Subject: Suction pool cleaner, new development

Hello,

We supply pool accessories to a large manufacturer of pump and filter sets, who wants a suction cleaner in the box with each set. It plugs into the suction hose and wanders over the floor by itself, driven only by the pool's own pump. We expect 20,000 a year. Our customer reopens the price every year, so this is a mid-priced product in which every piece and every minute of assembly will be questioned.

The pumps draw 53 to 72 litres a minute through the hose, with up to 0.4 bar of suction at the head. The hose is 32 mm sectional pool hose. Its push-on cuff needs a cone that grows from about 34 to 37 mm over 48 mm. The hose must not wind itself up as the cleaner wanders.

Pools are up to 3 m deep, chlorinated and in full sun, and the cleaner runs about six hours a day. It must sink unaided and right itself if it lands badly. Leaves, grit and stones up to 8 mm must go through to the filter. A leaf flat under the inlet must not stop it.

Owners are rough. They haul the cleaner out by its hose (allow 100 N), push the cuff on with 150 N, and wrench whatever turns by hand with 5 N m. It also backs into walls and ladders, with 15 N at the rear, just below the hose joint, which should not catch there.

An owner must be able to clear a blockage and change the wearing parts at the poolside without tools.

Assembled, it has to fit a carton of 600 x 480 x 400 mm inside and weigh no more than 1.35 kg dry.

Please choose materials, processes and suppliers yourselves.

Regards,
Purchasing, pool accessories

---

**What the pump and the owner ask**

The only energy is moving water: 53 litres a minute at worst. Everything that moves must work from that flow, pass an 8 mm stone and live with grit. Handling sets the strength: 100 N out along the hose, 150 N in, 5 N m of twist and 15 N from a wall.

**Making water walk**

A turbine with geared wheels would steer well, but 8 mm stones must pass its blades, and it adds shafts, seals and gears to a product whose price is reopened yearly. A hinged flapper is simpler. At four beats a second for six hours it swings 86,400 times a day on a pivot full of silt.

I choose a soft tube flattened at its waist. Fast water lowers the pressure there, the walls snap shut, and the stopped column jerks the head the way the water flows, up the tube and toward the hose. It has no pivot.

The stone sets the waist: a gap of 8.6 mm, 31 mm wide, about 247 mm². At 53 litres a minute the water runs at 883,000 / 247 = 3.6 m/s, a dynamic pressure of about 6.4 kPa. With a 2.2 mm wall in TPE of 50 Shore A I estimate that it shuts from 36 litres a minute, or 44 in cold water. That needs testing.

To open again, the chamber round the tube needs suction. So there are two pipes, one inside the other. The gap between them, 1.4 mm at its narrowest, and four slots in the compression ring lead hose suction into the chamber. The inner pipe narrows to 20.2 mm, so 8 mm stones that pass the waist go on.

**A tube at 45 degrees**

The tip of the pipe lies 422 mm up the tube from a point 35 mm above the floor. Upright, that makes 457 mm and misses the 400 mm carton; it would also give little push along the floor. At 45 degrees the head is 345 mm high and 520 mm long.

**Sole and disc**

The foot pad is TPU, because it grips and wears. Six slots, 6.4 mm high, and a rear mouth, 50 x 10.6 mm, let in water through about 1,300 mm², over five times the waist. Two windows of 16 x 5.5 mm in the heel keep some flow going when a leaf covers the sole.

A loose TPU disc round the foot lets suction hold the head down. Its 54 holes of 6 mm feed water beneath it, and 24 skid ribs keep those holes off the floor. Its 48 tongues bend over steps, and 24 fins stand on every second one. It spans 420 mm.

**Sinking the right way up**

A closed shell is the obvious body. Two side walls over the frame's outline of about 269 x 143 mm, at 2.5 mm, would add up to 0.2 kg, and the mass limit leaves only 0.14. I take an open frame of 3.2 mm bands instead, with float pockets in its front and rear loops.

The four foam floats displace about 118 cm³, or 1.16 N, centred about 65 mm (rear) and 140 mm (front) above the floor. A 5 mm stainless ring of about 180 g lies low, under the frame's flange. I use foam rather than air alone, so that a leaking weld does not sink the float. I estimate that the head sinks with 0.8 N and rights itself about the tube with up to 74 N mm.

**A swivel that does not eat the righting torque**

The cassette (chamber, pipes and diaphragm) turns in the frame, so the hose stays untwisted. On a plain washer with friction 0.2 at 23.2 mm radius, a hose pull of 74 / (0.2 x 23.2) = 16 N would use up all the righting torque. So twelve 5 mm acetal balls carry the pull. They are the only bought parts, and they run wet without rusting.

**Opening it by hand**

Screws need a tool. A latch on the frame would be one more piece, while a collar is needed anyway to hold the bearing. So the collar gets two lugs and turns 28 degrees into the frame's ring. Two sprung noses click into grooves, so that the swivelling pipe cannot undo it.

- Pull: 100 N on two lugs, each bearing on 5 x 1.6 mm, gives 6 MPa.
- Push: 150 N goes from a bead on the pipe to the collar's lip, about 70 mm², at 2 MPa.
- Wrench: only one lug meets each stop. 5 N m at 29.4 mm is 170 N on 1.6 x 3.6 mm, or about 30 MPa. ASA yields somewhat above 40 MPa, so this is the tightest spot.

**Keeping the hose joint from catching**

What catches is the cuff's lower edge, where the pipe's shoulder lies 276 mm behind the foot's axis. A ribbed PP arm rises behind the pipe, and its tip stands just below that edge, 307 mm back. The 15 N on it has 10.6 N across the tube, 184 mm above the arm's seat. That is about 1.9 N m, which the seat's front edge and a spur on the frame share over some 64 mm: about 30 N on the spur. Two rigid hooks and the spur take the load. A sprung tongue only stops the arm from sliding back.

**Processes at 20,000 a year**

This volume pays for moulds, so all plastic pieces but the foam floats and the bought balls are injection moulded.

- Frame, covers, collar, chamber and outer pipe are ASA, for sun and chlorine. The frame parts on its middle plane, with two cores along the tube, so its faces are drafted 0.6 degrees.
- The chamber needs an unscrewing core for its 51 x 2.5 mm thread.
- Arm, inner pipe, cage, compression ring and retaining ring are PP.
- The diaphragm is stripped off two cores that meet in its waist.
- The ballast is stamped in 316, and the floats are die-cut.

**Assembly and poolside service**

Floats go into their pockets and four covers are welded on. The ballast is put on and its tabs staked; the arm slides on. The cassette is built apart: the compression ring is screwed into the chamber, diaphragm, retaining ring and inner pipe go up into both, then the outer pipe is screwed in, and cage and collar slide down it. The cassette drops into the frame and the collar clicks. Foot and disc are stretched on last.

To clear a blockage, the owner turns the collar and lifts out the cassette. Two turns of the outer pipe loosen the compression ring, and the diaphragm draws the inner pipe out with it. There are no cables; the only line is the hose.

**Check against the brief**

- Carton: met, 520 x 420 x 345 mm in 600 x 480 x 400 mm.
- Mass: met by estimate, 1.21 kg of 1.35 (disc 0.34, foot 0.09, ballast 0.18, collar 0.04, cassette 0.26, the rest 0.30).
- Hose cuff: met in size, and the fit is to be tested. The cone runs from 33.8 to 37.3 mm over 48 mm, with a straight 2 mm behind it. A straight 4 mm would leave the cone 46 mm, 2 mm less than asked.
- 53 to 72 litres a minute: to be tested. Cold water leaves 9 litres a minute in hand.
- 0.4 bar: met by the chamber's wall, at 0.04 x 27.6 / 2.1 = 0.5 MPa; diaphragm and disc are to be tested under it.
- 8 mm stones: met in size from the sole's mouth to the hose, the waist being narrowest at 8.6 mm. It shuts at each beat, so their passage there is to be tested. The disc's edge lies on the floor and must lift over the stone, which is to be tested. A mouth 8.6 mm high would have only 0.6 mm to spare, and once worn it would pass only smaller stones. So the mouth is 10.6 mm high, and a groove 2 mm deep on each side of it serves as a wear mark. When the grooves are gone, the owner changes the foot pad: 10.6 - 2 = 8.6 mm are then left. How many months that wear takes is to be tested.
- Leaf under the inlet, leaves and grit going through: to be tested.
- Sinking and righting: to be tested. 0.8 N is small, and trapped air could use it up. Then the ballast must grow, within the 0.14 kg left.
- Hose winding up: to be tested; the swivel turns without end.
- 100 N and 150 N: lugs and lip are lightly loaded; the frame's loops are to be tested.
- 5 N m: to be tested, with about 30 MPa on one lug. If it yields, the lugs must grow. The outer pipe's thread, which turns by hand too, is still to be worked out.
- 15 N at the rear: the path is sized; the arm's stiffness is to be tested.
- Hose joint not catching: to be tested. The arm shields the cuff's lower edge, but the pipe's end reaches 310 mm back, 3 mm more than the arm, so a flat wall meets the hose first. If it catches there, the arm's tip must move further back; the carton has room.
- 3 m depth: 0.03 MPa on the larger covers, which span 33 mm at 1.8 mm thick, gives 0.75 x 0.03 x (33 / 1.8)² = 7.6 MPa, under a fifth of ASA's yield. The welds' tightness is to be tested.
- Chlorine, sun and six hours a day: materials are chosen for it, except that chlorine attacks acetal. The balls are only pressed, but if they crumble, another material must replace them. Their life and the diaphragm's life are to be tested.
- Service without tools: met in layout; the hand forces are to be tested. The weak spot is pushing a new diaphragm onto its pipe, which I put at 45 N with soapy water and 85 N with plain.
- 20,000 a year: the processes suit it, but cycle and assembly times aren't worked out yet.
- Price and suppliers: not costed, and none chosen; both need quotes before release. The product has no screws, and its pairs of covers, floats and cage rings share tools.

design.py (build123d, millimetres) builds the pieces and their assembly, and ends with product, the parts list, where each made piece names the folder of its shop programs. Its other words: bodies: what moves as one, the first standing still; joins: how the copies of a body hold; joints: a tree, each at 0 in the pose drawn; holds_by: the pair that keeps a setting, or hand, or load; stops: copies that meet at the end of a range; followers: pushed along until they touch; order: each copy with the way it comes from, and how far; show: about six seconds of the product at work; set: formed after fitting; limbs: a latch, tab or flap that bends as part of its piece; yearly: how many are made in a year; spec: the ratings, loads, sizes and flows of such a product; turn: leaves its place by turning; lead: screwed in along its way. Part 1 of 2:

FILE: design.py
"""Suction pool cleaner with a diaphragm cassette, an open frame and a finned disc."""

import functools
import math
from collections import namedtuple

from build123d import *


# The tube leans toward +x. s runs up its axis, n square to it toward the bumper.
LEAN = 45
AXIS_Z = 35  # where the tube's axis crosses the foot's
SIN = math.sin(math.radians(LEAN))
TUBE = Plane((0, 0, AXIS_Z), x_dir=(SIN, 0, -SIN), z_dir=(SIN, 0, SIN))
DRAFT = 0.6
SLOPE = math.tan(math.radians(DRAFT))
PLAY = 0.3  # running clearance between mouldings

# Disc
DISC_WALL = 2.6
DISC_BORE_R, HUB_R, HUB_Z0, HUB_Z1 = 52.5, 62, 10.8, 13.8
DOME_Z, SHOULDER_R, SHOULDER_Z, DOME_R = 12.9, 157, 4, 168  # the disc falls from the hub to a shoulder, and from there to the floor
SKID_R, SKID_H, SKID_T = (72, 84), 2, 1.5  # a rib under each fin's line keeps the holes off the floor under suction: its ramp, height and thickness
TONGUES, TONGUE_R, TONGUE_TIP, NOTCH_R, NOTCH_FILLET = 48, 189, 9, 155, 3
FINS, FIN_ROOT_R, FIN_TIP, FIN_TIP_R, FIN_BELLY = 24, 156, (205.6, 23), 4.4, 100
FIN_FOOT, FIN_THICK = (TONGUE_R - 0.4, 0.5), (3, 2)
HOLE_D, HOLE_GROUPS, HOLE_FAN, HOLE_RADII, HOLE_STAGGER = 6, 6, 15, (100, 126, 152), 7
HOLE_PHASE = 7.5
LAND_R, LAND_ARC, LAND_H = (67, SHOULDER_R - 2), 7, 0.35  # stiffening lands between the groups of holes
DISC_TURN = -5.3

# Foot pad
FOOT_WALL = 2.4
RIM_Z0, RIM_Z1, RIM_ROUND = 27.5, 35.5, 3.6
RIM = [(-66, 25, 7), (-26, 65, 7), (28, 65, 7), (53, 48, 7), (55, 37, 2), (74, 35, 7)]
RIM_OPENING = [(-54, 20, 3), (-21, 53, 3), (24, 53, 3), (45, 36, 3), (46, 28, 2), (62, 28, 3)]
RIM_SQUEEZE = 0.15  # of each lip on the frame's flange
WAIST_R, FOOT_BORE_R, BEAD_R = 52, 49.1, 54.5
SOLE_R, TREAD_R, SOLE_Z = 59, 55.5, HUB_Z0 - 0.2
# Silt enters by six slots, which may wear down to 4.4; leaves and stones to 8 enter by the mouth at the rear, where the sole is cut away up to the disc.
SOLE_SLOTS, SOLE_SLOT_W, SOLE_SLOT_H, SOLE_MOUTH_W = (22.5, 67.5, 112.5), 18, 6.4, 50
WEAR_ANGLE, WEAR_W, WEAR_H = 45, 3, 2  # a groove on each side of the mouth; when it is gone, the foot pad is worn out
POST_X, POST_Y = (14, 28), 62
HEEL_X, HEEL_Y = 61, 30
# Two relief windows in the heel take about an eighth of the flow; they keep the valve beating, and the foot from sticking, when leaves cover the sole.
WINDOW_W, WINDOW_H, WINDOW_Z, WINDOW_PITCH = 16, 5.5, 19.5, 20

# Frame
BAND, WEB, FLOOR, EDGE_R, BEND_R = 3.2, 3, 2.5, 1, 7
PLATE_Z, PLATE_T, PLATE_CHAMFER = (RIM_Z0 + RIM_Z1) / 2, 3.7, 0.6
FRONT_X, TOP_Z, CHIN_Z, FRONT_POST_X = -76, 185.5, 41.5, -42
REAR_X, BELLY_Z, REAR_POST_X, BACK_S = 193, 42.5, 56, 198
JAW_Z = 65
SOCKET_R, SOCKET_S = 22.5, 21
SOCKET_BLEND, RING_BLEND = 2, 1.2  # into the flange, and into the top band
SOCKET_BORE_R, MOUTH_R, THROAT_R = 20.4, 14, 19.4
RING_R, RING_S0, RING_S1 = 32.5, 164, 204
RING_BORE_R = 28.6  # clears the chamber by 1, so that a side pull on the hose doesn't make it rub
GUSSET_S, SPINE_N = 17, -67
TOP_RIB = [(-8, TOP_Z - 1), (107, 199), (109, 198), (118, 199)]
MARK_FIELD = [(82, 187.5), (101, 187.5), (109, 196), (89, 194.5)]  # sunk field of the lock mark
SLOTS = [(-49, -32, 83, 9), (-52, -19, 70, 10.5), (-56, -32.5, 56.5, 8), (149, 174, 125, 11), (162.5, 186, 112, 10)]  # x0, x1, z, height
SPUR_S, SPUR_T, SPUR_N, SPUR_HALF = 177, 3, (-90, -101.5), 6  # holds the arm's lower end
CATCH_X, CATCH_Z, CATCH_HALF = REAR_X + 1.5, 60.5, 5  # the arm's tongue snaps onto it and stands there as a strut
CATCH_CHAMFER = (CATCH_X, CATCH_Z - 1), (CATCH_X + 1 - BAND, CATCH_Z - BAND)
Pocket = namedtuple("Pocket", "way corner inner outer half taper")  # half width = half - taper x distance from the axis
FRONT = Pocket(1, (FRONT_X, TOP_Z), 76.5, 115.6, 30.5, 0.105)
REAR = Pocket(-1, (REAR_X, BELLY_Z), 85, 113.5, 27, 0.085)
COVER_T, COVER_INSET, COVER_PLAY, COVER_RIB = 1.8, 2.2, 0.1, 1.1
WELD_H, WELD_W = 0.35, (0.6, 0.2)  # the covers' ridge for ultrasonic welding: height, root and tip
FILL_T, FILL_PLAY = 12, 0.35  # floats

# Ballast: a plate staked under the frame's flange, round the throat. It lies low and the floats high, so that the head rights itself under water.
BALLAST_R, BALLAST_T, BALLAST_SEAT = 48.5, 5, 0.4
BALLAST_Z = PLATE_Z - PLATE_T / 2 - BALLAST_SEAT - BALLAST_T
BALLAST_HOLE = [(-35.5, 11, 8), (-19, 24, 14), (14, 24, 14), (31, 11, 8)]
SEAT_RIB_X, SEAT_RIB_T, SEAT_RIB_HALF = 39, 2, 26
STAKE_X, STAKE_T, STAKE_W, STAKE_PLAY, STAKE_HEAD = 45, 3, 12, 0.15, (7, 16, 1.4)

# Twist lock; angles about the tube, from the rear
LUG_S0, LUG_S1, LUG_R, LUG_HALF = 190.2, 194.2, 30.5, 4
LUG_POINT, LUG_RAMP, FLARE = 2, (1.5, 0.4), 1.5  # lead-ins: under each lug, on its top, and at the mouth of its groove
LOCK_TURN, LOCK_FLOOR = 28, 25.8
DETENTS, NOSE_ANGLE, NOSE_TIP = (0, 180), 79, 29.8  # two opposed, so that the collar's play costs them no bite
NOSE_FLANKS = (20, 62)  # the easy flank leads while locking, the steep one holds the lock
SPRING_R, SPRING_ANGLES = 26.5, (70, 111)

# Deflector arm. It slides toward the tube, two hooks under the frame's rear band and a slot over the spur. These carry its loads; a sprung tongue only keeps it from sliding back.
SADDLE_T, SADDLE_N, SADDLE_Z = 2.8, -33.5, 76.3
BLADE_T, BLADE_FOOT = 2.6, (200.7, 83.5)
ARM_TIP, ARM_TIP_R, ARM_TIP_HALF, ARM_CREST_R, ARM_CREST_HALF = (301, 274), 4.3, 11, 6, 4
BLADE_HALVES = [(70, 18.5), (212, 10.3), (280, 7.8)]  # z, half width
STAY_T, STAY_W, STAY_N = 3.2, 7.5, (-34, -38.5)
ARM_RIBS, ARM_RIB_Z, ARM_RIB_PITCH, ARM_RIB_T = 12, 104, 13.5, 2
HOOK_N, HOOK_T, HOOK_S = (-37, -52), 2.6, 192
HOOK_Y, HOOK_LEAD = 20.9, (3, 0.7)  # the hooks' lips reach in to here, 1.7 to 2.8 under the band; their lead-in
LATCH_T, LATCH_HALF, ARM_PLAY = 1.6, 9, 0.15  # the sprung tongue

# Cassette; heights are s
CHAMBER_WALL = 2.4
MOUTH_S, SPIGOT_R, INLET_R = 6, SOCKET_BORE_R - PLAY, 17.3
STEP_S = SOCKET_S + 1.5  # the cassette hangs in the collar; its step stays clear of the socket when the mouldings' lengths are 1 off in all
NECK_R, NECK_S, BELT_R, BELT_S, BARREL_R, CUFF_S, CHAMBER_S = 21.5, 33, 27.6, (60, 81), 26.6, 142, 169.5
DIMPLE_S, DIMPLE_W, DIMPLE_H, DIMPLE_FAN, DIMPLE_DEPTH = 75.5, 5, 3.2, 17, 0.9
LABEL_S, LABEL_W, LABEL_DEPTH = (89, 136), 17, 0.35
# Pieces and moulds have the threads plain, at their major diameters; walls and bores leave room for the flanks
THREAD_D, THREAD_PITCH, THREAD_S, THREAD_WALL = 51, 2.5, 153, 2.2  # moulded thread and the wall under its root
MALE_R, CREST_R = THREAD_D / 2 - PLAY, THREAD_D / 2 - 0.54 * THREAD_PITCH  # crests of the male and the female thread
SKIRT_H = 3 * THREAD_PITCH  # the compression ring's thread
SEAT_S, SEAL_S = THREAD_S - PLAY - SKIRT_H, 168.6  # seats of the compression ring and of the pipe's sealing cone
FLANGE_R, FLANGE_S, RACE_DRAFT = 26.8, (169.9, 173.4), 2.5
PIPE_R, STOP_R, PIPE_NECK = 18.1, 18.95, (17.7, 371)
HOSE_CONE = [(18.65, 374), (16.9, 422)]  # for the push-on cuff of 32 mm sectional pool hose
PIPE_BORE = [(16.9, 170.5), (15.9, 174.5), (14.4, 335), (15.25, 422)]
PAD_S, PAD_L, PAD_W, PAD_R = (256.5, 274.5), 13, 4, 19
BALL_D, BALLS, TRACK_R = 5, 12, 23.2  # thrust bearing
GROOVE_R, GROOVE_DEPTH = 2.8, 0.3  # of both raceways
CAGE_R, CAGE_T, PEG_D, PEGS, PEG_HEAD = (19.4, 27), 1.8, 2, 3, (3.6, 0.9)
JOURNAL_R = CAGE_R[0] - PLAY  # centres the cage on the pipe
BALL_S = FLANGE_S[1] + BALL_D / 2
COLLAR_S0, COLLAR_S1, COLLAR_R0, COLLAR_R1, CAP_T = BALL_S + BALL_D / 2 + 0.05 - GROOVE_DEPTH, 236, 31.3, 20.2, 2.3
SLEEVE_R, COLLAR_NECK_R, PILOT_R = (21.3, 25), 24, RING_BORE_R + 0.1
CONE_R, COLLAR_RIBS, COLLAR_RIB_W, SLITS, SLIT_W, SLIT_S = 24.8, 12, 3.2, 4, 2, 210
COLLAR_PHASE = 46
INNER_R, INNER_S, INNER_BORE = 13, (118, 420), (11.5, 10.1)
BARB_H, BARB_L = 0.3, 4  # at the inner pipe's tapered nose
RIDGE_S, RIDGES, RIDGE_PITCH, RIDGE_R = 153.5, 6, 3, 13.7
TOOTH_S = RIDGE_S + (RIDGES - 1) * RIDGE_PITCH
COLLET_R, COLLET_S, COLLET_SLOTS, COLLET_SLOT_W = (14, 16.6), 173.5, 4, 6
COLLET_FLOOR = 2.5
# Wall and waist are sized to snap shut from about 36 litres a minute, or 44 in cold water.
DIAPHRAGM_WALL, DIAPHRAGM_S, OUTLET_R, FOLD_R = 2.2, 134, 16.6, 18.5
PASSAGE = [(16, 13, 13, 2), (35, 13.8, 10.4, 2.4), (58, 15.2, 6.4, 3.2), (80, 15.6, 4.3, 3.8), (98, 14.4, 7, 2.8), (119, 11.5, 11.5, 2)]  # s, half width, half gap, flatness
FACE_S, WIPER_S, WIPER_R, WIPER_T = 2.2, -PLAY - 1.5, (14.2, 17.4), 1  # the inlet flange's face, and its lip, bent 1.5 by the socket's seat
SEAL_RIBS, SEAL_SQUEEZE, SLOPE_RIBS, SLOPE_RIB_PITCH = (8.5, 11, 13.5), 0.65, 5, 4.6
KEEPER_S, KEEPER_R, KEEPER_SQUEEZE = (123.5, 129.5), (15.2, 16.9), 0.5  # the ring clamps the outlet, so that the diaphragm draws the inner pipe out of its collet
CHAMBER_TURN, PIPE_TURN = 47, -18


def at(s, n):
    """x and z of a place given along and across the tube."""
    return (s - n) * SIN, AXIS_Z + (s + n) * SIN


def placed(x, y, s):
    """Where a point of the cassette lies in the product."""
    return list(TUBE.from_local_coords((x, y, s)))


def along(x, z):
    return (x + z - AXIS_Z) * SIN


def across(x, z):
    return (z - AXIS_Z - x) * SIN


def on_x(x, n):
    return x, AXIS_Z + x + n / SIN


def on_z(z, n):
    return z - AXIS_Z - n / SIN, z


def on_s(s, x=None, z=None):
    total = sum(at(s, 0))
    return (x, total - x) if z is None else (total - z, z)


def polar(r, angle, centre=(0, 0)):
    return centre[0] + r * math.cos(math.radians(angle)), centre[1] + r * math.sin(math.radians(angle))


def outline(points, plane=Plane.XZ):
    """A sketch through the points; a third number rounds that corner."""
    with BuildSketch() as sketch:
        corners = [p[:2] for p in points]
        turn = sum(a[0] * b[1] - a[1] * b[0] for a, b in zip(corners, corners[1:] + corners[:1]))
        Polygon(*(corners if turn > 0 else corners[::-1]), align=None)
        for p in points:
            if len(p) > 2:
                fillet(sketch.vertices().sort_by_distance((*p[:2], 0))[0], p[2])
    return plane * sketch.sketch


def both_sides(half):
    return half + [(x, -y, *r) for x, y, *r in reversed(half)]


def level(z):
    return Plane.XY.offset(z)


def half_width(pocket, distance):
    return pocket.half - pocket.taper * distance


def pocket_plane(pocket):
    """u along the tube from the pocket's middle, v away from the tube, w toward the near side."""
    x, z = at(along(*pocket.corner), 0)
    return Plane((x, 0, z), x_dir=TUBE.z_dir * pocket.way, z_dir=(0, -1, 0))


def field(pocket, inset, radius=None):
    """Corners (u, v) of the pocket's trapezoid, so far inside its walls' outer faces."""
    reach = abs(across(*pocket.corner)) - inset / SIN
    low, high = pocket.inner + inset, pocket.outer - inset
    corners = [(low - reach, low), (reach - low, low), (reach - high, high), (high - reach, high)]
    return [(*c, radius) for c in corners] if radius else corners


def wedge(pocket, low, high):
    """What lies between two planes parallel to the pocket's sloping side."""
    with BuildPart() as part:
        extrude(outline([(v, half_width(pocket, v) + w) for v, w in ((0, low), (130, low), (130, high), (0, high))], Plane.YZ), 300, both=True)
    return part.part


def dome(r):
    """Height of the disc's top between hub and shoulder."""
    return DOME_Z + (SHOULDER_Z - DOME_Z) * (r - HUB_R - 1) / (SHOULDER_R - HUB_R - 1)


def fin_outline(inset=0.0):
    """Root, two ends of the round tip, and foot of a fin."""
    return (FIN_ROOT_R, dome(FIN_ROOT_R) + 0.2), polar(FIN_TIP_R - inset, 118, FIN_TIP), polar(FIN_TIP_R - inset, -30, FIN_TIP), (FIN_FOOT[0] - inset, FIN_FOOT[1] + inset)


@functools.cache
def make_disc():
    skin = [(HUB_R + 1, DOME_Z), (SHOULDER_R, SHOULDER_Z), (DOME_R, DISC_WALL)]
    with BuildPart() as fin:
        root, top, nose, foot = fin_outline()
        with BuildSketch(Plane.XZ):
            with BuildLine():
                Polyline(foot, (DOME_R, FIN_FOOT[1]), (FIN_ROOT_R, DISC_WALL), root, top)
                ThreePointArc(top, polar(FIN_TIP_R, 45, FIN_TIP), nose)
                RadiusArc(nose, foot, FIN_BELLY)
            make_face()
        extrude(amount=FIN_THICK[0], both=True)
        height = FIN_TIP[1] + FIN_TIP_R + 1
        extrude(outline([(-FIN_THICK[0] / 2, 0), (FIN_THICK[0] / 2, 0), (FIN_THICK[1] / 2, height), (-FIN_THICK[1] / 2, height)], Plane.YZ), 2 * TONGUE_R, mode=Mode.INTERSECT)
    with BuildPart() as skid:
        start, full = SKID_R
        floor_r = HUB_R + 1 + (SHOULDER_R - HUB_R - 1) * (DOME_Z - DISC_WALL - SKID_H) / (DOME_Z - SHOULDER_Z)  # where the rib meets the floor
        extrude(outline([(start, dome(start) - DISC_WALL + 0.2), (full, dome(full) - DISC_WALL - SKID_H), (floor_r, 0), (DOME_R + 1, 0), (DOME_R + 1, 1), (SHOULDER_R, SHOULDER_Z - 1), (start, dome(start) - 1)]), SKID_T / 2, both=True)
    with BuildSketch() as scallops:
        pitch, side = 360 / TONGUES, math.degrees(TONGUE_TIP / 2 / TONGUE_R)
        Polygon(*[polar(r, k * pitch + a) for k in range(TONGUES) for r, a in ((TONGUE_R, -side), (TONGUE_R, side), (NOTCH_R, pitch / 2))], align=None)
        fillet([v for v in scallops.vertices() if math.hypot(v.X, v.Y) < NOTCH_R + 1], NOTCH_FILLET)
        fillet([v for v in scallops.vertices() if math.hypot(v.X, v.Y) > TONGUE_R - 1], 3)
    with BuildPart() as disc:
        revolve(outline([(DISC_BORE_R, HUB_Z0, 0.8), (DISC_BORE_R, HUB_Z1, 0.8), (HUB_R, HUB_Z1, 1), *skin, (TONGUE_R + 1, DISC_WALL), (TONGUE_R + 1, 0),
                         *[(r, z - DISC_WALL) for r, z in reversed(skin)], (SOLE_R + 1, HUB_Z0)]), Axis.Z)
        extrude(scallops.sketch, HUB_Z1 + 1, both=True, mode=Mode.INTERSECT)
        land = [(r, dome(r) + h) for r, h in ((LAND_R[0], -1), (LAND_R[0], LAND_H), (LAND_R[1], LAND_H), (LAND_R[1], -1))]
        for k in range(HOLE_GROUPS):
            revolve(outline(land, Plane.XZ.rotated((0, 0, HOLE_PHASE - LAND_ARC / 2 + k * 360 / HOLE_GROUPS))), Axis.Z, LAND_ARC)
        with PolarLocations(0, FINS):
            add(fin.part)
            add(skid.part)
        with BuildSketch():
            for column in (-1, 0, 1):
                for r in HOLE_RADII:
                    with PolarLocations(r - HOLE_STAGGER * (column == 0), HOLE_GROUPS, HOLE_PHASE + 180 / HOLE_GROUPS + column * HOLE_FAN):
                        Circle(HOLE_D / 2)
        extrude(amount=HUB_Z1, mode=Mode.SUBTRACT)
    return disc.part


def rim_plan(inset, z):
    with BuildSketch(level(z)) as plan:
        add(outline(both_sides(RIM), Plane.XY))
        if inset:
            offset(amount=-inset)
    return plan.sketch


def flange(squeeze=0.0):
    """The frame's flange, which its draft thins toward both sides; less the squeeze, the foot pad's groove."""
    with BuildPart() as part:
        extrude(rim_plan(FOOT_WALL + squeeze, PLATE_Z), PLATE_T, both=True)
        thick = PLATE_T / 2 - squeeze
        thin = thick - 70 * SLOPE * 0.9
        extrude(outline([(0, PLATE_Z + thick), (70, PLATE_Z + thin), (70, PLATE_Z - thin), (0, PLATE_Z - thick), (-70, PLATE_Z - thin), (-70, PLATE_Z + thin)], Plane.YZ), 90, both=True, mode=Mode.INTERSECT)
    return part.part


@functools.cache
def make_foot_pad():
    groove_z = HUB_Z1 + PLAY
    floor = groove_z + FOOT_WALL
    with BuildPart() as foot:
        # C-shaped rim that grips the frame's flange
        extrude(rim_plan(0, RIM_Z0), RIM_Z1 - RIM_Z0)
        fillet(foot.edges().group_by(Axis.Z)[0] + foot.edges().group_by(Axis.Z)[-1], RIM_ROUND)
        # waist, with the disc's groove between sole and bead
        revolve(outline([(0, 0), (TREAD_R, 0), (SOLE_R, SOLE_Z - 2), (SOLE_R, SOLE_Z), (WAIST_R, SOLE_Z), (WAIST_R, groove_z), (BEAD_R, groove_z, 0.5),
                         (BEAD_R, groove_z + 2, 0.5), (WAIST_R, groove_z + 3.5), (WAIST_R, RIM_Z0 + 1), (0, RIM_Z0 + 1)]), Axis.Z)
        # heel and posts, cored from above
        extrude(outline(both_sides([(30, HEEL_Y), (HEEL_X, HEEL_Y, 3)]), level(groove_z)), RIM_Z0 + 1 - groove_z)
        extrude(outline(both_sides([(POST_X[0], POST_Y, 1.5), (POST_X[1], POST_Y, 1.5)]), level(groove_z)), RIM_Z0 + 1 - groove_z)
        extrude(outline(both_sides([(30, HEEL_Y - FOOT_WALL), (HEEL_X - FOOT_WALL, HEEL_Y - FOOT_WALL, 1)]), level(PLATE_Z)), floor - PLATE_Z, taper=1, mode=Mode.SUBTRACT)
        with BuildSketch(level(PLATE_Z)):
            with Locations((sum(POST_X) / 2, 0)):
                RectangleRounded(POST_X[1] - POST_X[0] - 2 * FOOT_WALL, 2 * (POST_Y - FOOT_WALL), 1)
            Circle(WAIST_R, mode=Mode.SUBTRACT)
        extrude(amount=floor - PLATE_Z, taper=1, mode=Mode.SUBTRACT)
        # open bore, drafted both ways from the sole's top
        revolve(outline([(0, 0), (FOOT_BORE_R + 1.2, 0), (FOOT_BORE_R + 0.2, 1), (FOOT_BORE_R, SOLE_Z), (FOOT_BORE_R + 0.4, PLATE_Z), (0, PLATE_Z)]), Axis.Z, mode=Mode.SUBTRACT)
        add(flange(RIM_SQUEEZE), mode=Mode.SUBTRACT)
        extrude(outline(both_sides(RIM_OPENING), level(PLATE_Z)), RIM_Z1 - RIM_Z0, mode=Mode.SUBTRACT)
        # slots, mouth and wear marks in the sole, relief windows in the heel
        ways = [(180 + side * a, SOLE_SLOT_W / 2, SOLE_SLOT_H) for a in SOLE_SLOTS for side in (1, -1)]
        marks = [(side * WEAR_ANGLE, WEAR_W / 2, WEAR_H) for side in (1, -1)]
        for angle, half, height in [(0, SOLE_MOUTH_W / 2, SOLE_Z), *ways, *marks]:
            corner = [1] if angle else []
            extrude(outline([(-half - 2, -0.5), (half + 2, -0.5), (half, height, *corner), (-half, height, *corner)], Plane.YZ.rotated((0, 0, angle))), SOLE_R + 1, mode=Mode.SUBTRACT)
        with BuildSketch(Plane.YZ.offset(HEEL_X)):
            with Locations((-WINDOW_PITCH / 2, WINDOW_Z), (WINDOW_PITCH / 2, WINDOW_Z)):
                RectangleRounded(WINDOW_W, WINDOW_H, 1.5)
        extrude(amount=-FOOT_WALL - 1, mode=Mode.SUBTRACT)
    return foot.part


def stake_notch(side):
    """Corners of the ballast's notch for the front (-1) or the rear (1) stake."""
    root, half = STAKE_X - STAKE_T / 2 - STAKE_PLAY, STAKE_W / 2 + 1.8
    return both_sides([(side * root, half, 2.5), (side * (BALLAST_R + 3), half, 2.5)])


def make_ballast():
    """A flat ring; its hole leaves the throat free."""
    with BuildPart() as ballast:
        with BuildSketch():
            Circle(BALLAST_R)
            for corners in (both_sides(BALLAST_HOLE), stake_notch(-1), stake_notch(1)):
                add(outline(corners, Plane.XY), mode=Mode.SUBTRACT)
        extrude(amount=BALLAST_T)
    return ballast.part


def band_outline(pocket):
    """The front or rear loop of the frame, its pocket still full."""
    inner_r, mitre = BEND_R - BAND, BAND * math.tan(math.radians(LEAN / 2))
    if pocket is FRONT:
        x, z = FRONT_X + BAND, TOP_Z - BAND
        chin, end = FRONT_X + JAW_Z - CHIN_Z, on_s(RING_S1 - 1.5, z=TOP_Z)[0]
        return [(FRONT_POST_X, PLATE_Z), (FRONT_POST_X, CHIN_Z, 1), (chin, CHIN_Z, BEND_R), (FRONT_X, JAW_Z, BEND_R), (*on_x(FRONT_X, FRONT.outer), BEND_R), (*on_z(TOP_Z, FRONT.outer), BEND_R),
                (end, TOP_Z), (end, z), (*on_z(z, FRONT.inner), 0.6), (*on_x(x, FRONT.inner), 0.6), (x, JAW_Z + mitre, inner_r), (chin + mitre, CHIN_Z + BAND, inner_r),
                (FRONT_POST_X + BAND, CHIN_Z + BAND, 3), (FRONT_POST_X + BAND, PLATE_Z)]
    x, z = REAR_X - BAND, BELLY_Z + BAND
    return [(REAR_POST_X, PLATE_Z), (REAR_POST_X, BELLY_Z, 1), (*on_z(BELLY_Z, -REAR.outer), BEND_R), (*on_x(REAR_X, -REAR.outer), BEND_R), (*on_s(BACK_S, x=REAR_X), BEND_R),
            at(BACK_S, -12), at(BACK_S - BAND, -12), (*on_s(BACK_S - BAND, x=x), inner_r), (*on_x(x, -REAR.inner), 0.6), (*on_z(z, -REAR.inner), 0.6), (REAR_POST_X - BAND, z, 3), (REAR_POST_X - BAND, PLATE_Z)]


def half_loop(pocket):
    """The near half of a loop: it narrows away from the tube, and has a pocket with a rebate for its cover."""
    plane = pocket_plane(pocket)
    mouth = half_width(pocket, pocket.inner)
    with BuildPart() as rebate:
        extrude(outline(field(pocket, COVER_INSET, 0.8), Plane.XY), pocket.half)
        add(wedge(pocket, -COVER_T - WELD_H, 5), mode=Mode.INTERSECT)
    with BuildPart() as loop:
        extrude(outline(band_outline(pocket)), pocket.half)
        draft(loop.faces().filter_by(lambda f: abs(f.normal_at().Y) < 0.5), Plane.XZ, DRAFT)
        add(plane * wedge(pocket, 0, 30), mode=Mode.SUBTRACT)
        side = loop.faces().filter_by(GeomType.PLANE).filter_by(lambda f: -0.9999 < f.normal_at().Y < -0.9).sort_by(SortBy.AREA)[-1]
        fillet(side.edges(), EDGE_R)
        extrude(outline(field(pocket, BAND), plane.offset(mouth)), FLOOR / 2 - mouth, taper=DRAFT, mode=Mode.SUBTRACT)
        add(plane * rebate.part, mode=Mode.SUBTRACT)
    return loop.part


def nose(tip, turn=0):
    """The lopsided V of a detent, and of its grooves."""
    root = PILOT_R - 0.4
    easy, steep = [(tip - root) / math.tan(math.radians(flank)) for flank in NOSE_FLANKS]
    return outline([(root, -easy), (tip, 0, 0.3), (root, steep)], Plane.XY.rotated((0, 0, NOSE_ANGLE + turn)))


def ring_bore(s):
    return RING_BORE_R + (s - RING_S0) * SLOPE


@functools.cache
def upper_core():
    """The bores of ring and socket, with the grooves for the collar's lugs and detents; along z."""
    top, seat, floor = RING_S1 + 1, -PLAY, LUG_S0 - LUG_POINT - PLAY
    with BuildPart() as grooves:
        half = LUG_HALF + PLAY
        flank = [(half, floor), (half + 0.15, RING_S1 - 2 * FLARE), (half + 0.15 + FLARE, RING_S1), (half + 0.2 + FLARE, top)]
        extrude(outline(flank + [(-y, s) for y, s in reversed(flank)], Plane.YZ.rotated((0, 0, LOCK_TURN))), RING_R, both=True)
        revolve(outline([(0, floor), (LUG_R + PLAY, floor), (LUG_R + PLAY + 0.2, top), (0, top)]), Axis.Z, mode=Mode.INTERSECT)
    with BuildPart() as core:
        revolve(outline([(0, seat - 1.5), (MOUTH_R, seat - 1.5), (MOUTH_R, seat), (SOCKET_BORE_R - 0.1, seat), (SOCKET_BORE_R + 0.12, SOCKET_S - 1), (SOCKET_BORE_R + 0.8, SOCKET_S), (SOCKET_BORE_R + 0.8, SOCKET_S + 0.5),
                         (SOCKET_BORE_R + 3, RING_S0 - 12), (ring_bore(RING_S0 - 12), RING_S0 - 12), (ring_bore(RING_S1 - 0.6), RING_S1 - 0.6), (ring_bore(RING_S1) + 1.6, top), (0, top)]), Axis.Z)
        add(grooves.part)
        with BuildSketch(level(top)):
            for side in DETENTS:
                for turn in (0, LOCK_TURN):
                    add(nose(NOSE_TIP + PLAY + 0.1, side + turn))
        extrude(amount=LUG_S0 - PLAY - top, taper=DRAFT)
    return core.part


@functools.cache
def lower_core(length=45):
    """The throat below the socket's seat; along z."""
    with BuildPart() as core:
        seat = -PLAY - BAND
        revolve(outline([(0, seat + 1.7), (MOUTH_R, seat + 1.7), (MOUTH_R + 1.7, seat), (THROAT_R, seat, 1), (THROAT_R + length * SLOPE, seat - length), (0, seat - length)]), Axis.Z)
    return core.part


@functools.cache
def lock_slots():
    """The two slots that the lugs turn into, both open to the far side; along z."""
    floor, roof, wall = LUG_S0 - LUG_POINT - PLAY, LUG_S1 + PLAY, LUG_R + 0.2
    entry, window = (LUG_R + 0.5) * math.sin(math.radians(LOCK_TURN + 4)), LUG_HALF + 2
    with BuildPart() as slots:
        with BuildSketch(level(roof)):
            Circle(wall)
            add(outline([(-wall, 0), (wall, 0), (wall + 0.1, window), (RING_R, window), (RING_R, RING_R), (-RING_R, RING_R), (-RING_R, window), (-wall - 0.1, window)], Plane.XY))
            with BuildSketch(mode=Mode.PRIVATE) as reach:
                Polygon((LOCK_FLOOR, -LUG_HALF), (RING_R, -LUG_HALF), (RING_R, RING_R), (LOCK_FLOOR - 0.4, RING_R), align=None)
                Polygon((-LOCK_FLOOR, -entry), (-LOCK_FLOOR + 0.5, RING_R), (-RING_R, RING_R), (-RING_R, -entry), align=None)
            add(reach.sketch, mode=Mode.INTERSECT)
        extrude(amount=floor - 1 - roof)
        # their floor falls toward the far side, for draft
        extrude(outline([(-RING_R, floor + 0.1), (RING_R, floor + 0.1 - 2 * RING_R * SLOPE), (RING_R, floor - 2), (-RING_R, floor - 2)], Plane.YZ), RING_R, both=True, mode=Mode.SUBTRACT)
    return slots.part


@functools.cache
def make_frame(staked=True):
    """One moulding: flange, socket, two loops and ring. Two tabs under the flange are heat-staked over the ballast."""
    with BuildPart() as plate:
        add(flange())
        # the foot pad's lips are worked over a chamfered edge
        chamfer([e for e in plate.edges() if abs(e.center().Y) > 1 and abs(e.tangent_at().Z) < 0.5], PLATE_CHAMFER)
    with BuildPart() as socket:
        with BuildPart(mode=Mode.PRIVATE) as pipe:
            revolve(outline([(0, -45), (SOCKET_R, -45), (SOCKET_R, SOCKET_S, 0.6), (0, SOCKET_S)]), Axis.Z)
        add(TUBE * pipe.part)
        seat = -PLAY - BAND
        extrude(outline([(-90, PLATE_Z), on_s(seat, z=PLATE_Z), at(seat, -50), (0, -40), (-90, -40)]), 2 * SOCKET_R, both=True, mode=Mode.SUBTRACT)
        add(plate.part)
        fillet([e for e in socket.edges().filter_by(GeomType.ELLIPSE) if e.center().Z > PLATE_Z and e.length > SOCKET_R], SOCKET_BLEND)
    with BuildPart() as ring:
        revolve(outline([(0, RING_S0 - 1.4), (RING_R, RING_S0 + 0.2, 1), (RING_R, RING_S1, 1), (0, RING_S1)]), Axis.Z)
    with BuildPart() as bumper:
        add(half_loop(FRONT))
        mirror(about=Plane.XZ)
        add(TUBE * ring.part)
        fillet([e for e in bumper.edges().filter_by(GeomType.ELLIPSE) if abs(e.center().Z - TOP_Z) < 0.4 and e.length > RING_R], RING_BLEND)
    with BuildPart() as ledge:  # a square edge on the rear band for the arm's hook
        extrude(outline([at(s, n) for s, n in ((BACK_S - BAND + 0.1, HOOK_N[0]), (BACK_S - BAND + 0.1, HOOK_N[1]), (BACK_S - 1, HOOK_N[1]), (BACK_S - 1, HOOK_N[0]))]), REAR.half)
        add(pocket_plane(REAR) * wedge(REAR, 0, 30), mode=Mode.SUBTRACT)
        add(pocket_plane(REAR) * wedge(REAR, -40, -2.5), mode=Mode.SUBTRACT)
    with BuildPart() as half:
        add(half_loop(REAR))
        add(ledge.part)
        # webs on the middle plane: gusset, top rib and spine
        extrude(outline([at(GUSSET_S, SOCKET_R - 1), at(GUSSET_S, FRONT.inner + 1), on_x(FRONT_X + 2, FRONT.inner + 1), (FRONT_X + 2, JAW_Z), (-51, CHIN_Z + 1.5), (FRONT_POST_X + 1.5, CHIN_Z + 1.5), (FRONT_POST_X + 1.5, PLATE_Z),
                         on_z(PLATE_Z, SOCKET_R - 1)]), WEB / 2)
        extrude(outline([*TOP_RIB, at(RING_S1 - 3, RING_R - 1), on_z(TOP_Z - 1, RING_R - 1)]), WEB / 2)
        extrude(outline([(REAR_POST_X - 1, BELLY_Z + 2), (REAR_POST_X - 1, BELLY_Z + BAND + 0.3), (*at(95.5, SPINE_N), 10), (*at(RING_S0, SPINE_N), 18), at(RING_S0, 1 - RING_R), at(BACK_S - 1, 1 - RING_R),
                         (*on_s(BACK_S - 1, x=REAR_X - 1.5), 5), on_x(REAR_X - 1.5, -REAR.inner - 1), on_z(BELLY_Z + 2, -REAR.inner - 1)]), WEB / 2)
        with BuildSketch(Plane.XZ):
            for x0, x1, z, height in SLOTS:
                with Locations(((x0 + x1) / 2, z)):
                    SlotOverall(x1 - x0, height)
        extrude(amount=WEB / 2, mode=Mode.SUBTRACT)
        extrude(outline(MARK_FIELD, Plane.XZ.offset(WEB / 2)), -0.4, mode=Mode.SUBTRACT)
        # spur and catch for the arm
        (root, tip), top = SPUR_N, SPUR_S + SPUR_T
        extrude(outline([at(SPUR_S, root - SPUR_T), (*at(SPUR_S, tip), 1), (*at(top, tip), 1), at(top, root)]), SPUR_HALF, taper=DRAFT)
        extrude(outline([on_z(CATCH_Z, 1 - REAR.outer), (CATCH_X, CATCH_Z), *CATCH_CHAMFER, on_z(CATCH_Z - BAND, 1 - REAR.outer)]), CATCH_HALF, taper=DRAFT)
        # two seat ribs and two tabs for the ballast
        seat, (head_x, head_y, head_t) = BALLAST_Z + BALLAST_T, STAKE_HEAD
        tip = BALLAST_Z - (head_t if staked else head_x * head_y * head_t / (STAKE_T * STAKE_W))
        for side in (-1, 1):
            x, t = side * SEAT_RIB_X, SEAT_RIB_T / 2
            extrude(outline([(x - t, 0), (x - t + 0.3, -SEAT_RIB_HALF), (x + t - 0.3, -SEAT_RIB_HALF), (x + t, 0)], level(seat)), PLATE_Z - seat)
            x, t = side * STAKE_X, STAKE_T / 2
            extrude(outline([(x - t, PLATE_Z), (x - t, tip), (x + t, tip), (x + t, PLATE_Z)]), STAKE_W / 2, taper=DRAFT)
            if staked:
                with Locations((x - side * 0.5, 0, tip)):
                    Box(head_x, head_y / 2, head_t, align=(Align.CENTER, Align.MAX, Align.MIN))
    with BuildPart() as frame:
        add(half.part)
        mirror(about=Plane.XZ)
        add(bumper.part)
        add(socket.part)
        for void in (upper_core(), lower_core(), lock_slots()):
            add(TUBE * void, mode=Mode.SUBTRACT)
    return frame.part


def cover(pocket):
    """Stands on its weld ridge in the rebate; two ribs hold the float down."""
    def ridge_line(side, width, drop):
        corners = field(pocket, (COVER_INSET + COVER_PLAY + BAND) / 2 + side * width / 2)
        return Face(Wire.make_polygon([(u, v, half_width(pocket, v) - COVER_T - drop) for u, v in corners]))

    with BuildPart() as ridge:
        for side, mode in ((-1, Mode.ADD), (1, Mode.SUBTRACT)):
            loft([ridge_line(side, WELD_W[0], 0), ridge_line(side, WELD_W[1], WELD_H)], ruled=True, mode=mode)
    inset = BAND + 2
    reach = abs(across(*pocket.corner)) - inset / SIN
    with BuildPart() as ribs:
        for v in (pocket.inner + inset + 3, pocket.outer - inset - 3):
            top = half_width(pocket, v) - COVER_T / 2
            rib = [(v - reach, v - COVER_RIB / 2), (reach - v, v - COVER_RIB / 2), (reach - v, v + COVER_RIB / 2), (v - reach, v + COVER_RIB / 2)]
            extrude(outline(rib, level(top)), FLOOR / 2 + FILL_T - top, taper=DRAFT)
    with BuildPart() as lid:
        extrude(outline(field(pocket, COVER_INSET + COVER_PLAY, 0.7), Plane.XY), pocket.half)
        add(wedge(pocket, -COVER_T, 0), mode=Mode.INTERSECT)
        add(ribs.part)
        add(ridge.part)
    return lid.part


def make_front_cover():
    return cover(FRONT)


def make_rear_cover():
    return cover(REAR)


FRONT_FLOAT, REAR_FLOAT = field(FRONT, BAND + FILL_PLAY, 1), field(REAR, BAND + FILL_PLAY, 1)


def slab(corners):
    with BuildPart() as part:
        extrude(outline(corners, Plane.XY), FILL_T)
    return part.part


def make_front_float():
    return slab(FRONT_FLOAT)


def make_rear_float():
    return slab(REAR_FLOAT)


def blade_x(z):
    """The back face of the arm's blade."""
    return BLADE_FOOT[0] + (z - BLADE_FOOT[1]) * (ARM_TIP[0] + ARM_TIP_R + 0.6 - BLADE_FOOT[0]) / (ARM_TIP[1] - BLADE_FOOT[1])


def blade_half(z):
    (z0, w0), (z1, w1) = BLADE_HALVES[:2] if z < BLADE_HALVES[1][0] else BLADE_HALVES[1:]
    return w0 + (w1 - w0) * (z - z0) / (z1 - z0)


@functools.cache
def hook_room(length=40):
    """The near half of the room between the arm's hooks."""
    with BuildPart() as room:
        plane = pocket_plane(REAR)
        u = lambda s: along(*REAR.corner) - s
        sections = []
        front, rear = [-n for n in HOOK_N]
        for v, lead in ((rear - length, HOOK_LEAD[1]), (front, HOOK_LEAD[1]), (front + HOOK_LEAD[0], 0), (rear, 0)):
            w, lip = half_width(REAR, v) + ARM_PLAY, HOOK_Y + (rear - v) * SLOPE
            catch = BACK_S - BAND + 0.05 - lead
            corners = [(u(BACK_S), 0), (u(BACK_S + w * SLOPE), w), (u(catch), w), (u(catch), lip), (u(HOOK_S - 2), lip), (u(HOOK_S - 2), 0)]
            sections.append(outline(corners, Plane(plane.from_local_coords((0, v, 0)), x_dir=plane.x_dir, z_dir=-plane.y_dir)))
        loft(sections, ruled=True)
    return room.part


def spur_room(length=15):
    """The slot in the arm's saddle that takes the frame's spur."""
    with BuildPart() as room:
        with BuildSketch(Plane(placed(-SPUR_N[1], 0, SPUR_S + SPUR_T / 2), x_dir=TUBE.z_dir, z_dir=-TUBE.x_dir)):
            Rectangle(SPUR_T + 2 * ARM_PLAY, 2 * (SPUR_HALF + ARM_PLAY))
        extrude(amount=length, taper=-DRAFT)
    return room.part


@functools.cache
def make_deflector_arm():
    plane, x = pocket_plane(REAR), REAR_X + SADDLE_T
    thick = BLADE_T / math.cos(math.atan2(blade_x(100) - blade_x(0), 100))
    stay_s = (BACK_S + 1.5, along(*ARM_TIP))
    stay_n = lambda s: STAY_N[0] + (STAY_N[1] - STAY_N[0]) * (s - stay_s[0]) / (stay_s[1] - stay_s[0])
    with BuildPart() as saddle:
        extrude(outline([at(BACK_S, SADDLE_N), (*on_s(BACK_S, x=REAR_X), BEND_R), (REAR_X, SADDLE_Z), (x, SADDLE_Z), (*on_s(BACK_S + SADDLE_T, x=x), BEND_R + SADDLE_T), at(BACK_S + SADDLE_T, SADDLE_N)]), REAR.half, taper=DRAFT)
        add(plane * wedge(REAR, 0, 30), mode=Mode.SUBTRACT)
        add(spur_room(), mode=Mode.SUBTRACT)
        # the tongue is wider than its catch, so that a finger can lift it off
        face, tip = REAR_X + ARM_PLAY, CATCH_Z + ARM_PLAY
        back = face + LATCH_T
        extrude(outline([(face, SADDLE_Z + 1), (face, tip), (back, tip, 0.6), (back, SADDLE_Z - 2, 3), (x - 0.2, SADDLE_Z), (x - 0.2, SADDLE_Z + 1)]), LATCH_HALF, taper=DRAFT)
    with BuildPart() as hook:
        extrude(outline([(*at(HOOK_S, HOOK_N[0]), 1), (*at(HOOK_S, HOOK_N[1]), 1), at(BACK_S + SADDLE_T - 0.1, HOOK_N[1]), at(BACK_S + SADDLE_T - 0.1, HOOK_N[0])]), REAR.half + HOOK_T, taper=DRAFT)
        add(plane * wedge(REAR, HOOK_T, 30), mode=Mode.SUBTRACT)
        add(plane * wedge(REAR, -40, -4), mode=Mode.SUBTRACT)
        add(hook_room(), mode=Mode.SUBTRACT)
    with BuildPart() as blade:
        z0, z1 = BLADE_FOOT[1], ARM_TIP[1]
        extrude(outline([(x - 0.5, SADDLE_Z), (blade_x(SADDLE_Z), SADDLE_Z), (blade_x(z1), z1), (blade_x(z1) - thick, z1), (blade_x(z0) - thick, z0), (x - 0.5, z0)]), BLADE_HALVES[0][1], taper=DRAFT)
        extrude(outline([(0, 60), *[(-w, z) for z, w in BLADE_HALVES], (0, 290)], Plane.YZ), 2 * REAR_X, mode=Mode.INTERSECT)
    with BuildPart() as arm:
        add(saddle.part)
        add(hook.part)
        add(blade.part)
        stay = [at(s, stay_n(s)) for s in stay_s] + [at(stay_s[1] - 14, stay_n(stay_s[1]) - STAY_W), at(stay_s[0], STAY_N[0] - STAY_W)]
        extrude(outline(stay), STAY_T / 2)
        top_rib = ARM_RIB_Z + (ARM_RIBS - 1) * ARM_RIB_PITCH
        extrude(outline([on_z(top_rib, stay_n(350) - 2), (blade_x(top_rib) - 1, top_rib), (blade_x(z1) - 1, z1), on_z(z1 - 1, stay_n(stay_s[1]) - 1)]), STAY_T / 2)
        for k in range(ARM_RIBS):
            z = ARM_RIB_Z + k * ARM_RIB_PITCH
            back, w = blade_x(z) - thick / 2, blade_half(z) - 0.15
            on_saddle = min(REAR_X, on_s(BACK_S, z=z)[0]) + SADDLE_T * 0.6
            on_stay = on_z(z, stay_n(along(*on_z(z, STAY_N[0]))) - STAY_W + 1)[0]
            front = (on_stay, STAY_T / 2 - 0.2) if on_stay > on_saddle else (on_saddle, min(w, (on_saddle - on_stay) * 0.55))
            with BuildPart(mode=Mode.PRIVATE) as rib:
                extrude(outline([(front[0], 0), (front[0], -front[1]), (back, -w), (back, 0)], level(z)), ARM_RIB_T, both=True)
                thin = ARM_RIB_T / 2 - 20 * SLOPE
                extrude(outline([(0, z + ARM_RIB_T / 2), (-20, z + thin), (-20, z - thin), (0, z - ARM_RIB_T / 2)], Plane.YZ), 2 * REAR_X, mode=Mode.INTERSECT)
            add(rib.part)
        # tip: a roller shape with a crest; it is cored from both ends
        hub = Plane((ARM_TIP[0], 0, ARM_TIP[1]), x_dir=(1, 0, 0), z_dir=(0, 0, 1))
        axis = Axis(hub.origin, (0, 1, 0))
        revolve(outline([(0, 0), (ARM_CREST_R, 0), (ARM_CREST_R - 0.2, -ARM_CREST_HALF, 1.2), (ARM_TIP_R + 0.15, -ARM_CREST_HALF), (ARM_TIP_R, -ARM_TIP_HALF, 1.8), (0, -ARM_TIP_HALF)], hub), axis)
        revolve(outline([(0, -1.2), (2.1, -1.2), (2.3, -ARM_TIP_HALF), (0, -ARM_TIP_HALF)], hub), axis, mode=Mode.SUBTRACT)
        mirror(about=Plane.XZ)
    return arm.part


def chamber_bore():
    r = CREST_R - 0.1  # the barrel's core must pass the thread
    return [(INLET_R + 0.3, MOUTH_S), (INLET_R, MOUTH_S + 0.8), (INLET_R + 0.2, STEP_S - 1), (NECK_R - CHAMBER_WALL, STEP_S + 4), (NECK_R - CHAMBER_WALL + 0.4, NECK_S),
            (r - 0.85, BELT_S[0] - 6), (r, SEAT_S), (THREAD_D / 2, SEAT_S), (THREAD_D / 2, SEAL_S), (THREAD_D / 2 + CHAMBER_S - SEAL_S, CHAMBER_S)]


@functools.cache
def make_chamber():
    with BuildPart() as label:
        revolve(outline([(BARREL_R - LABEL_DEPTH, LABEL_S[0]), (BARREL_R + 1, LABEL_S[0]), (BARREL_R + 1, LABEL_S[1]), (BARREL_R - LABEL_DEPTH, LABEL_S[1])]), Axis.Z)
        Box(3 * BELT_R, LABEL_W, 3 * CHAMBER_S, mode=Mode.INTERSECT)
    with BuildPart() as dimples:
        revolve(outline([(BELT_R - DIMPLE_DEPTH, DIMPLE_S - DIMPLE_H / 2), (BELT_R + 1, DIMPLE_S - DIMPLE_H / 2 - 0.6), (BELT_R + 1, DIMPLE_S + DIMPLE_H / 2), (BELT_R - DIMPLE_DEPTH, DIMPLE_S + DIMPLE_H / 2)]), Axis.Z)
        with BuildSketch():
            with Locations(*[(BELT_R, BELT_R * math.sin(math.radians(k * DIMPLE_FAN))) for k in (-1, 0, 1)]):
                Rectangle(BELT_R, DIMPLE_W)
        extrude(amount=CHAMBER_S, mode=Mode.INTERSECT)
    with BuildPart() as chamber:
        skin = [(SPIGOT_R - 0.4, MOUTH_S), (SPIGOT_R, MOUTH_S + 1), (SPIGOT_R, STEP_S), (NECK_R, STEP_S, 0.4), (NECK_R + 0.4, NECK_S, 40), (BELT_R, BELT_S[0], 40), (BELT_R, BELT_S[1], 0.6), (BARREL_R, BELT_S[1] + 0.6),
                (BARREL_R, CUFF_S - 0.6), (BELT_R, CUFF_S, 0.6), (BELT_R, CHAMBER_S, 0.5)]
        revolve(outline(skin + chamber_bore()[::-1]), Axis.Z)
        add(label.part, mode=Mode.SUBTRACT)
        with PolarLocations(0, 4):
            add(dimples.part, mode=Mode.SUBTRACT)
    return chamber.part


def pipe_bore():
    r = CREST_R - PLAY - THREAD_WALL
    return [(r + 0.3, THREAD_S), (r, PIPE_BORE[0][1], 1), *PIPE_BORE]


@functools.cache
def make_outer_pipe():
    race = lambda r: FLANGE_S[1] + (TRACK_R - r) * math.tan(math.radians(RACE_DRAFT))
    with BuildPart() as pipe:
        (cone_r, cone_s), (tip_r, tip_s), stop = *HOSE_CONE, COLLAR_S1 + PLAY
        # the lower raceway curves up on its inner side; a journal above it centres the cage
        bend, land, journal = TRACK_R - 0.5, TRACK_R - 1.2, BALL_S + BALL_D / 2
        raceway = [(bend, race(bend), GROOVE_R), (land, race(land) + GROOVE_DEPTH), (JOURNAL_R, race(JOURNAL_R) + GROOVE_DEPTH, 0.3), (JOURNAL_R, journal), (PIPE_R, journal + 3)]
        # the cone under the flange seats in the chamber's mouth and seals the thread
        skin = [(MALE_R - 0.8, THREAD_S), (MALE_R, THREAD_S + 0.8), (MALE_R, SEAL_S - PLAY), (FLANGE_R, FLANGE_S[0]), (FLANGE_R, race(FLANGE_R), 0.5), *raceway,
                (PIPE_R, stop), (STOP_R, stop), (STOP_R, stop + 1), (PIPE_R, stop + 5), PIPE_NECK, (cone_r, PIPE_NECK[1] + 0.8, 0.5), (cone_r, cone_s), (tip_r, tip_s, 0.8)]
        revolve(outline(skin + pipe_bore()[::-1]), Axis.Z)
        # grip pads in four rows
        for turn in range(0, 360, 90):
            with BuildSketch(Plane.YZ.rotated((0, 0, turn)).offset(PIPE_R - 0.8)):
                with Locations(*[(0, s) for s in PAD_S]):
                    RectangleRounded(PAD_W + 0.6, PAD_L + 0.6, 1.4)
            extrude(amount=PAD_R - PIPE_R + 0.8, taper=20)
    return pipe.part


def collar_bore():
    r = PIPE_R + 0.2
    return [(SLEEVE_R[0] + 0.15, COLLAR_S0), (SLEEVE_R[0] - 0.15, RING_S1 + CAP_T), (r + 0.05, COLLAR_S1 - 3), (r, COLLAR_S1)]

@functools.cache
def make_collar():
    cap = RING_S1 + CAP_T
    with BuildPart() as ribs:
        with BuildSketch(Plane.XZ.rotated((0, 0, -45))):
            with BuildLine():
                low, high = (COLLAR_R0 - 0.9, cap), (COLLAR_R1 + 0.6, COLLAR_S1 - 0.8)
                Polyline(high, (COLLAR_R1 - 1, high[1]), (SLEEVE_R[0] + 1, cap - 1), (low[0], cap - 1), low)
                SagittaArc(low, high, -0.3)
            make_face()
        revolve(axis=Axis.Z, revolution_arc=90)
        root, tip = COLLAR_RIB_W / 2, COLLAR_RIB_W / 2 - 0.4
        extrude(outline([(-root, cap - 2), (root, cap - 2), (tip, COLLAR_S1), (-tip, COLLAR_S1)], Plane.YZ), RING_R, mode=Mode.INTERSECT)
    with BuildPart() as lugs:
        point, (ramp, drop) = LUG_S0 - LUG_POINT, LUG_RAMP
        flank = [(LUG_HALF - LUG_POINT, point), (LUG_HALF, LUG_S0), (LUG_HALF, LUG_S1 - drop), (LUG_HALF - ramp, LUG_S1)]
        extrude(outline(flank + [(-y, s) for y, s in reversed(flank)], Plane.YZ), RING_R, both=True)
        revolve(outline([(LUG_R - LUG_POINT - 1.4, point), (LUG_R - LUG_POINT, point), (LUG_R, LUG_S0), (LUG_R, LUG_S1), (SPRING_R, LUG_S1)]), Axis.Z, mode=Mode.INTERSECT)
    with BuildPart() as noses:
        with BuildSketch(level(LUG_S0)):
            for side in DETENTS:
                add(nose(NOSE_TIP, side))
        extrude(amount=LUG_S1 - LUG_S0)
        toe = PILOT_R - 1  # their undersides are chamfered
        revolve(outline([(toe, LUG_S0), (RING_R, LUG_S0 + RING_R - toe), (RING_R, LUG_S0 - 1), (toe, LUG_S0 - 1)]), Axis.Z, mode=Mode.SUBTRACT)
    with BuildPart() as collar:
        skin = [(SLEEVE_R[1], COLLAR_S0), (SLEEVE_R[1] + 0.15, LUG_S0), (PILOT_R - 0.8, LUG_S0), (PILOT_R, LUG_S0 + 0.8), (PILOT_R, LUG_S1), (COLLAR_NECK_R, LUG_S1), (COLLAR_NECK_R, RING_S1),
                (COLLAR_R0, RING_S1), (COLLAR_R0, cap, 0.8), (CONE_R, cap), (COLLAR_R1, COLLAR_S1, 0.5)]
        revolve(outline(skin + collar_bore()[::-1]), Axis.Z)
        # upper raceway
        with Locations((0, 0, COLLAR_S0 + GROOVE_DEPTH - GROOVE_R)):
            Torus(TRACK_R, GROOVE_R, mode=Mode.SUBTRACT)
        with PolarLocations(0, COLLAR_RIBS, COLLAR_PHASE + 180 / COLLAR_RIBS):
            add(ribs.part)
        add(lugs.part)
        add(noses.part)
        # each detent's arm is cut free of the sleeve
        start, end = SPRING_ANGLES
        gap = [(SLEEVE_R[1] + 0.15, LUG_S0 - 0.5), (SPRING_R + 0.03, LUG_S0 - 0.5), (SPRING_R - 0.03, LUG_S1 + 0.5), (SLEEVE_R[1] + 0.2, LUG_S1 + 0.5)]
        for side in DETENTS:
            revolve(outline(gap, Plane.XZ.rotated((0, 0, side + start))), Axis.Z, end - start, mode=Mode.SUBTRACT)
            revolve(outline([gap[0], (RING_R, LUG_S0 - 0.5), (RING_R, LUG_S1 + 0.5), gap[3]], Plane.XZ.rotated((0, 0, side + start - 1.5))), Axis.Z, 4, mode=Mode.SUBTRACT)
        # round-ended slits let the lip spring over the pipe's stop
        root, top = SLIT_W / 2 - 0.1, SLIT_W / 2 + 0.15
        slit = [(-top, COLLAR_S1), (-root, SLIT_S, root - 0.1), (root, SLIT_S, root - 0.1), (top, COLLAR_S1)]
        for k in range(SLITS):
            extrude(outline(slit, Plane.YZ.rotated((0, 0, COLLAR_PHASE + k * 360 / SLITS))), COLLAR_R0, mode=Mode.SUBTRACT)
    return collar.part


@functools.cache
def make_cage_ring(staked=True):
    """Half of the ball cage; z = 0 is the plane of the balls' centres. Its pegs pass through the other half and are heat-staked flush."""
    (head_d, head_t), phase = PEG_HEAD, 180 / BALLS
    with BuildPart() as cage:
        with BuildSketch():
            Circle(CAGE_R[1])
            Circle(CAGE_R[0], mode=Mode.SUBTRACT)
        extrude(amount=-CAGE_T)
        with PolarLocations(TRACK_R, BALLS):
            Sphere(BALL_D / 2 + 0.15, mode=Mode.SUBTRACT)
        with Locations(Plane(origin=(0, 0, -CAGE_T), x_dir=(1, 0, 0), z_dir=(0, 0, -1))):
            with PolarLocations(TRACK_R, PEGS, phase):
                CounterBoreHole(PEG_D / 2 + 0.1, head_d / 2 + 0.1, head_t, CAGE_T)
        with PolarLocations(TRACK_R, PEGS, phase):
            upright = (Align.CENTER, Align.CENTER, Align.MIN)
            Cylinder(PEG_D / 2, CAGE_T - head_t, align=upright)
            with Locations((0, 0, CAGE_T - head_t)):
                if staked:
                    Cylinder(head_d / 2, head_t, align=upright)
                else:
                    Cylinder(PEG_D / 2, head_t * (head_d / PEG_D) ** 2, align=upright)
    return cage.part


def make_ball():
    with BuildPart() as ball:
        Sphere(BALL_D / 2)
    return ball.part


def collet_bore():
    return [(COLLET_R[0] + 1, SEAT_S), (COLLET_R[0] + 0.3, SEAT_S + 1.5), (COLLET_R[0], TOOTH_S - 2.4), (INNER_R + 0.05, TOOTH_S - 0.6), (INNER_R + 0.05, TOOTH_S), (COLLET_R[0], TOOTH_S + COLLET_R[0] - INNER_R - 0.05),
            (COLLET_R[0] + 0.1, COLLET_S)]


@functools.cache
def make_compression_ring():
    """A collet, screwed into the chamber by its skirt. The pipe's cone locks its fingers on the inner pipe; two turns loose, their ramps let go."""
    (r0, s0), (r1, s1) = PIPE_BORE[:2]
    cone = lambda s: (r0 + (r1 - r0) * (s - s0) / (s1 - s0), s)
    with BuildPart() as ring:
        skirt, floor, top = CREST_R - PLAY - 2, SEAT_S + COLLET_FLOOR, SEAT_S + SKIRT_H
        skin = [(MALE_R, SEAT_S), (MALE_R - 0.1, top), (skirt + 0.1, top), (skirt, floor, 0.5), (COLLET_R[1] + 0.3, floor, 1), cone(s0 + 1.2), cone(COLLET_S)]
        revolve(outline(skin + collet_bore()[::-1]), Axis.Z)
        # the slots let suction through to the chamber
        with BuildSketch(level(COLLET_S)):
            with PolarLocations(COLLET_R[1], COLLET_SLOTS):
                RectangleRounded(9, COLLET_SLOT_W + 0.6, 1.5)
        extrude(amount=SEAT_S - COLLET_S, taper=DRAFT, mode=Mode.SUBTRACT)
    return ring.part


def inner_bore():
    return [(INNER_BORE[0], INNER_S[0]), (INNER_BORE[1], sum(INNER_S) / 2), (INNER_BORE[0], INNER_S[1])]


def barb(nose_r):
    """The low bead at the inner pipe's nose, and its seat in the diaphragm. A wet hand pushes it through under the retaining ring."""
    crest = INNER_S[0] + BARB_L
    return [(nose_r, INNER_S[0]), (INNER_R + BARB_H, crest), (INNER_R + BARB_H, crest + 0.6), (INNER_R, crest + 1)]


@functools.cache
def make_inner_pipe():
    s1 = INNER_S[1]
    stop = [(INNER_R, DIAPHRAGM_S), (INNER_R + 2, DIAPHRAGM_S), (INNER_R + 2, DIAPHRAGM_S + 1.8), (INNER_R, DIAPHRAGM_S + 2.2)]
    ridges = [(r, RIDGE_S + k * RIDGE_PITCH + ds) for k in range(RIDGES) for r, ds in ((INNER_R, 0), (RIDGE_R, 0.7), (RIDGE_R, 1), (INNER_R, 2.3))]
    with BuildPart() as pipe:
        revolve(outline(barb(INNER_R - 0.6) + stop + ridges + [(INNER_R, s1 - 0.5), (INNER_R - 0.5, s1)] + inner_bore()[::-1]), Axis.Z)
    return pipe.part


def waist(grow):
    """Sections of the diaphragm's passage, or of its skin."""
    with BuildPart() as part:
        for s, width, gap, flatness in PASSAGE:
            with BuildSketch(level(s)):
                with BuildLine():
                    ways = [polar(1, a) for a in range(0, 360, 15)]
                    reach = [(abs(u) ** flatness + abs(v) ** flatness) ** (-1 / flatness) for u, v in ways]
                    points = [((width + grow) * u * r, (gap + grow) * v * r) for (u, v), r in zip(ways, reach)]
                    add(Edge.make_spline(points, periodic=True, parameters=list(range(len(points) + 1))))
                make_face()
        loft()
    return part.part


@functools.cache
def diaphragm_room():
    with BuildPart() as room:
        add(waist(0))
        s, r = PASSAGE[0][:2]
        revolve(outline([(0, FACE_S), (r + 0.5, FACE_S), (r + 0.1, s + 0.5), (0, s + 0.5)]), Axis.Z)
        revolve(outline([(0, INNER_S[0]), *barb(INNER_R - 0.3), (INNER_R, DIAPHRAGM_S - 0.8), (INNER_R + 0.6, DIAPHRAGM_S), (0, DIAPHRAGM_S)]), Axis.Z)
    return room.part
